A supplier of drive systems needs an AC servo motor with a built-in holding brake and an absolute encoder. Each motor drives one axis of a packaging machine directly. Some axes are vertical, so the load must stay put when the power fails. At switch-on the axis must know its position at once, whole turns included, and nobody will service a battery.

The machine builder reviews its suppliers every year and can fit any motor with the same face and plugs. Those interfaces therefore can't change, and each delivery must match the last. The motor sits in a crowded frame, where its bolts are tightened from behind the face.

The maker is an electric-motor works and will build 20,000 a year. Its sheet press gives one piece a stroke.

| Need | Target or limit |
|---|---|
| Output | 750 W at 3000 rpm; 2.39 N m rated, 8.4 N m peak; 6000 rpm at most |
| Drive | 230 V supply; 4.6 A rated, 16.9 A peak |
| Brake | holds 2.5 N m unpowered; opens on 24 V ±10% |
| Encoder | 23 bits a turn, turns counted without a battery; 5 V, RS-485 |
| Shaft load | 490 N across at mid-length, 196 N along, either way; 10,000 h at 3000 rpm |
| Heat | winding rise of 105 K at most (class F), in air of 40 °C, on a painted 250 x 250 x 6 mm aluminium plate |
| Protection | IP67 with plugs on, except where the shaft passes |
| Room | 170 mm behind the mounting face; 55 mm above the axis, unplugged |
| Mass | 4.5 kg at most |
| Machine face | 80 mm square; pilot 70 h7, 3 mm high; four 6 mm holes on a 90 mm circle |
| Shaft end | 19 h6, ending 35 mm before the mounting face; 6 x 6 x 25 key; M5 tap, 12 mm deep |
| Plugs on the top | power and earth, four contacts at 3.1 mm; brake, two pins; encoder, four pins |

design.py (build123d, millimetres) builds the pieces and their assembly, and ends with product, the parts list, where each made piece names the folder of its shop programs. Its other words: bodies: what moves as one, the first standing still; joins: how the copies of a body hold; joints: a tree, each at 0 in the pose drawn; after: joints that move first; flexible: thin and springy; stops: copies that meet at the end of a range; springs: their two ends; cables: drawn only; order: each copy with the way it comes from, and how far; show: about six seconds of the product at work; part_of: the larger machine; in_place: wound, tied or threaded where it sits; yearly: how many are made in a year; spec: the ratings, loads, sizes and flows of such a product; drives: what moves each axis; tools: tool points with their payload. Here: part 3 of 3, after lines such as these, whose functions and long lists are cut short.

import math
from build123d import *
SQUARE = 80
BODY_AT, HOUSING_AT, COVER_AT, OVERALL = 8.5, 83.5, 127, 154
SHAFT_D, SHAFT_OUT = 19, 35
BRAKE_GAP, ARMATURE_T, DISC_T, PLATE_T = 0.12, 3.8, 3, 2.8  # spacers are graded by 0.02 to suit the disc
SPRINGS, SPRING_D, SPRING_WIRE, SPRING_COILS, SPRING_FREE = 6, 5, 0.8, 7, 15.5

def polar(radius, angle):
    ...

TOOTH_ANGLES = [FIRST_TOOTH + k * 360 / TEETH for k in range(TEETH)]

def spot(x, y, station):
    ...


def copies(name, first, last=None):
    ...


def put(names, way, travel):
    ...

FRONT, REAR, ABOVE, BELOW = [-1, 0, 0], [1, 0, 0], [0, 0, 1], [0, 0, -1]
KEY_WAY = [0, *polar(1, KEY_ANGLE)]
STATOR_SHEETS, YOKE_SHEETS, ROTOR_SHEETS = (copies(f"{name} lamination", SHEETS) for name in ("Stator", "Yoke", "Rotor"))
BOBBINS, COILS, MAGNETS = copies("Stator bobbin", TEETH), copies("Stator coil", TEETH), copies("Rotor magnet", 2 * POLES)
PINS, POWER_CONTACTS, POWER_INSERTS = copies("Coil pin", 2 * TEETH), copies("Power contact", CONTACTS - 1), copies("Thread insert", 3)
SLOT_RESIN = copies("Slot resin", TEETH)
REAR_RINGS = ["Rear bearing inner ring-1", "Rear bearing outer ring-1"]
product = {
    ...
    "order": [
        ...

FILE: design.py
        {"group": "stator", "steps": [
            {"put": STATOR_SHEETS[:1]},
            *[put(name, REAR, 5) for name in STATOR_SHEETS[1:]],
            *[step for k, angle in enumerate(TOOTH_ANGLES) for step in (
                {"group": f"pole {k + 1}", "steps": [{"put": [BOBBINS[k]]}, put(PINS[2 * k:2 * k + 2], REAR, 10), {"put": [COILS[k]], "in_place": "wound"}]},
                put(f"@pole {k + 1}", [0, *polar(1, angle)], 15))],
            {"group": "yoke", "steps": [{"put": YOKE_SHEETS[:1]}, *[put(name, REAR, 5) for name in YOKE_SHEETS[1:]]]},
            put("@yoke", FRONT, 60),
            {"put": SLOT_RESIN, "in_place": "poured"},  # it soaks the coils, and fills gaps that are too narrow for the moulding compound
            put("Earth rod-1", FRONT, 70),
            put("Earth contact-1", REAR, 20),
            put("Lug screw-1", REAR, 15),
            {"group": "star", "steps": [{"put": ["Star board-1"]}, put(POWER_CONTACTS, FRONT, 10)]},
            put("@star", REAR, 25),  # soldered in the open; winding and earth are tested before they are buried
            put("Heat ring-1", FRONT, 20),
            put("Stator body-1", REAR, 90),  # transfer-moulded round the wired core
            put(POWER_INSERTS, ABOVE, 20),  # these already stand in the mould
        ]},
        put("@stator", REAR, 130),  # on the jig's slide, so that the magnets can't draw it onto the band; with heat-conducting paste on the flange's spigot
        put("O-ring-2", REAR, 60),
        {"group": "spool", "steps": [{"put": ["Brake bobbin-1"]}, {"put": ["Brake coil-1"], "in_place": "wound"}]},
        {"group": "brake", "steps": [
            {"put": ["Magnet body-1"]},
            put("@spool", FRONT, 20),
            put("Coil socket-1", ABOVE, 10),
            put(copies("Brake spring", SPRINGS), FRONT, 20),
            put("Armature-1", FRONT, 20),
            put(copies("Brake spacer", 3), FRONT, 20),
            put("Friction disc-1", FRONT, 20),  # centred and clocked on a dummy hub until the springs hold it
            put("Brake plate-1", FRONT, 20),
            put(copies("Plate screw", 3), FRONT, 25),
        ]},
        {"group": "housing", "steps": [
            {"put": ["Brake housing-1"]},
            put("Brake receptacle-1", ABOVE, 20),
            put("@brake", FRONT, 40),
            put(copies("Brake screw", 3), REAR, 30),
            put(REAR_RINGS, REAR, 25),
            put("Retainer-1", REAR, 15),
            put(copies("Retainer screw", 3), REAR, 20),
        ]},
        # The shaft stands with its output end on the anvil in the collet, and a sleeve through the retainer presses the inner ring home, so no ball takes the force.
        # The bearing guides the shaft before the hub, clocked by the collet, meets the disc
        put("@housing", REAR, 60),
        put(copies("Tie screw", 4), REAR, 135),
        put("Earth screw-1", FRONT, 25),
        put("Circlip-1", REAR, 15),
        put("Shield-1", REAR, 15),
        # On a taper mandrel under a microscope, the disc's track is centred within 0.003 before its glue is cured by light
        {"group": "code wheel", "steps": [{"put": ["Disc hub-1"]}, put("Code disc-1", FRONT, 15), put("Counter magnet-1", REAR, 10)]},
        put("@code wheel", REAR, 15),
        put("Hub screw-1", REAR, 20),
        put("Carrier-1", REAR, 20),
        {"group": "board", "steps": [{"put": ["Encoder board-1"]}, put("Read head-1", FRONT, 5), put(["Wiegand sensor-1", "Turn counter-1", "Line driver-1", "Harness socket-1"], REAR, 5)]},
        put("@board", REAR, 15),
        put(copies("Board screw", 3), REAR, 25),  # then a turn against a reference encoder stores the error that is left, and the commutation offset
        put("Harness plug-1", REAR, 10),  # it hangs on the cover's leads, with the cover held beside the board
        put("O-ring-3", REAR, 30),
        {"group": "cover", "steps": [
            {"put": ["Encoder cover-1"]},
            put(copies("Thread insert", 4, 7), ABOVE, 20),  # moulded in
            put(copies("Compression limiter", 4), REAR, 15),
            put("Encoder receptacle-1", ABOVE, 25),
        ]},
        put("@cover", REAR, 30),
        put(copies("Cover screw", 4), REAR, 40),
        put("Output key-1", KEY_WAY, 50),
        put("Label-1", [0, -1, 0], 10),
        put("Label-2", [0, 1, 0], 10),
        put(copies("Shipping cap", 2), ABOVE, 25),
    ],
    "show": [
        {"move": {"brake": BRAKE_GAP}, "seconds": 0.4},
        {"move": {"shaft": 180}, "seconds": 1},
        {"move": {"shaft": 90}, "seconds": 0.7},
        {"move": {"shaft": 1170}, "seconds": 2, "steady": True},
        {"move": {"shaft": 540}, "seconds": 1.5},
        {"move": {"brake": 0}, "seconds": 0.4},
    ],
    "spec": {
        "size": [OVERALL + SHAFT_OUT, SQUARE, None],
        "grams": 3900,
        "volts": 230,  # the drive's supply; the motor sees its three-phase output
        "watts": 750,
        # IP67 with its plugs on, except where the shaft passes: this version has no oil seal
        "mates": [["Flange-1", "PCD 90"], ["Shaft-1", "M5"]],
        "loads": [
            {"on": "Shaft-1", "newtons": 490, "way": BELOW, "at": spot(0, 0, -SHAFT_OUT / 2)},
            {"on": "Shaft-1", "newtons": 196, "way": REAR, "at": spot(0, 0, -SHAFT_OUT)},
            {"joint": "shaft", "newton_metres": 8.4},
        ],
    },
}
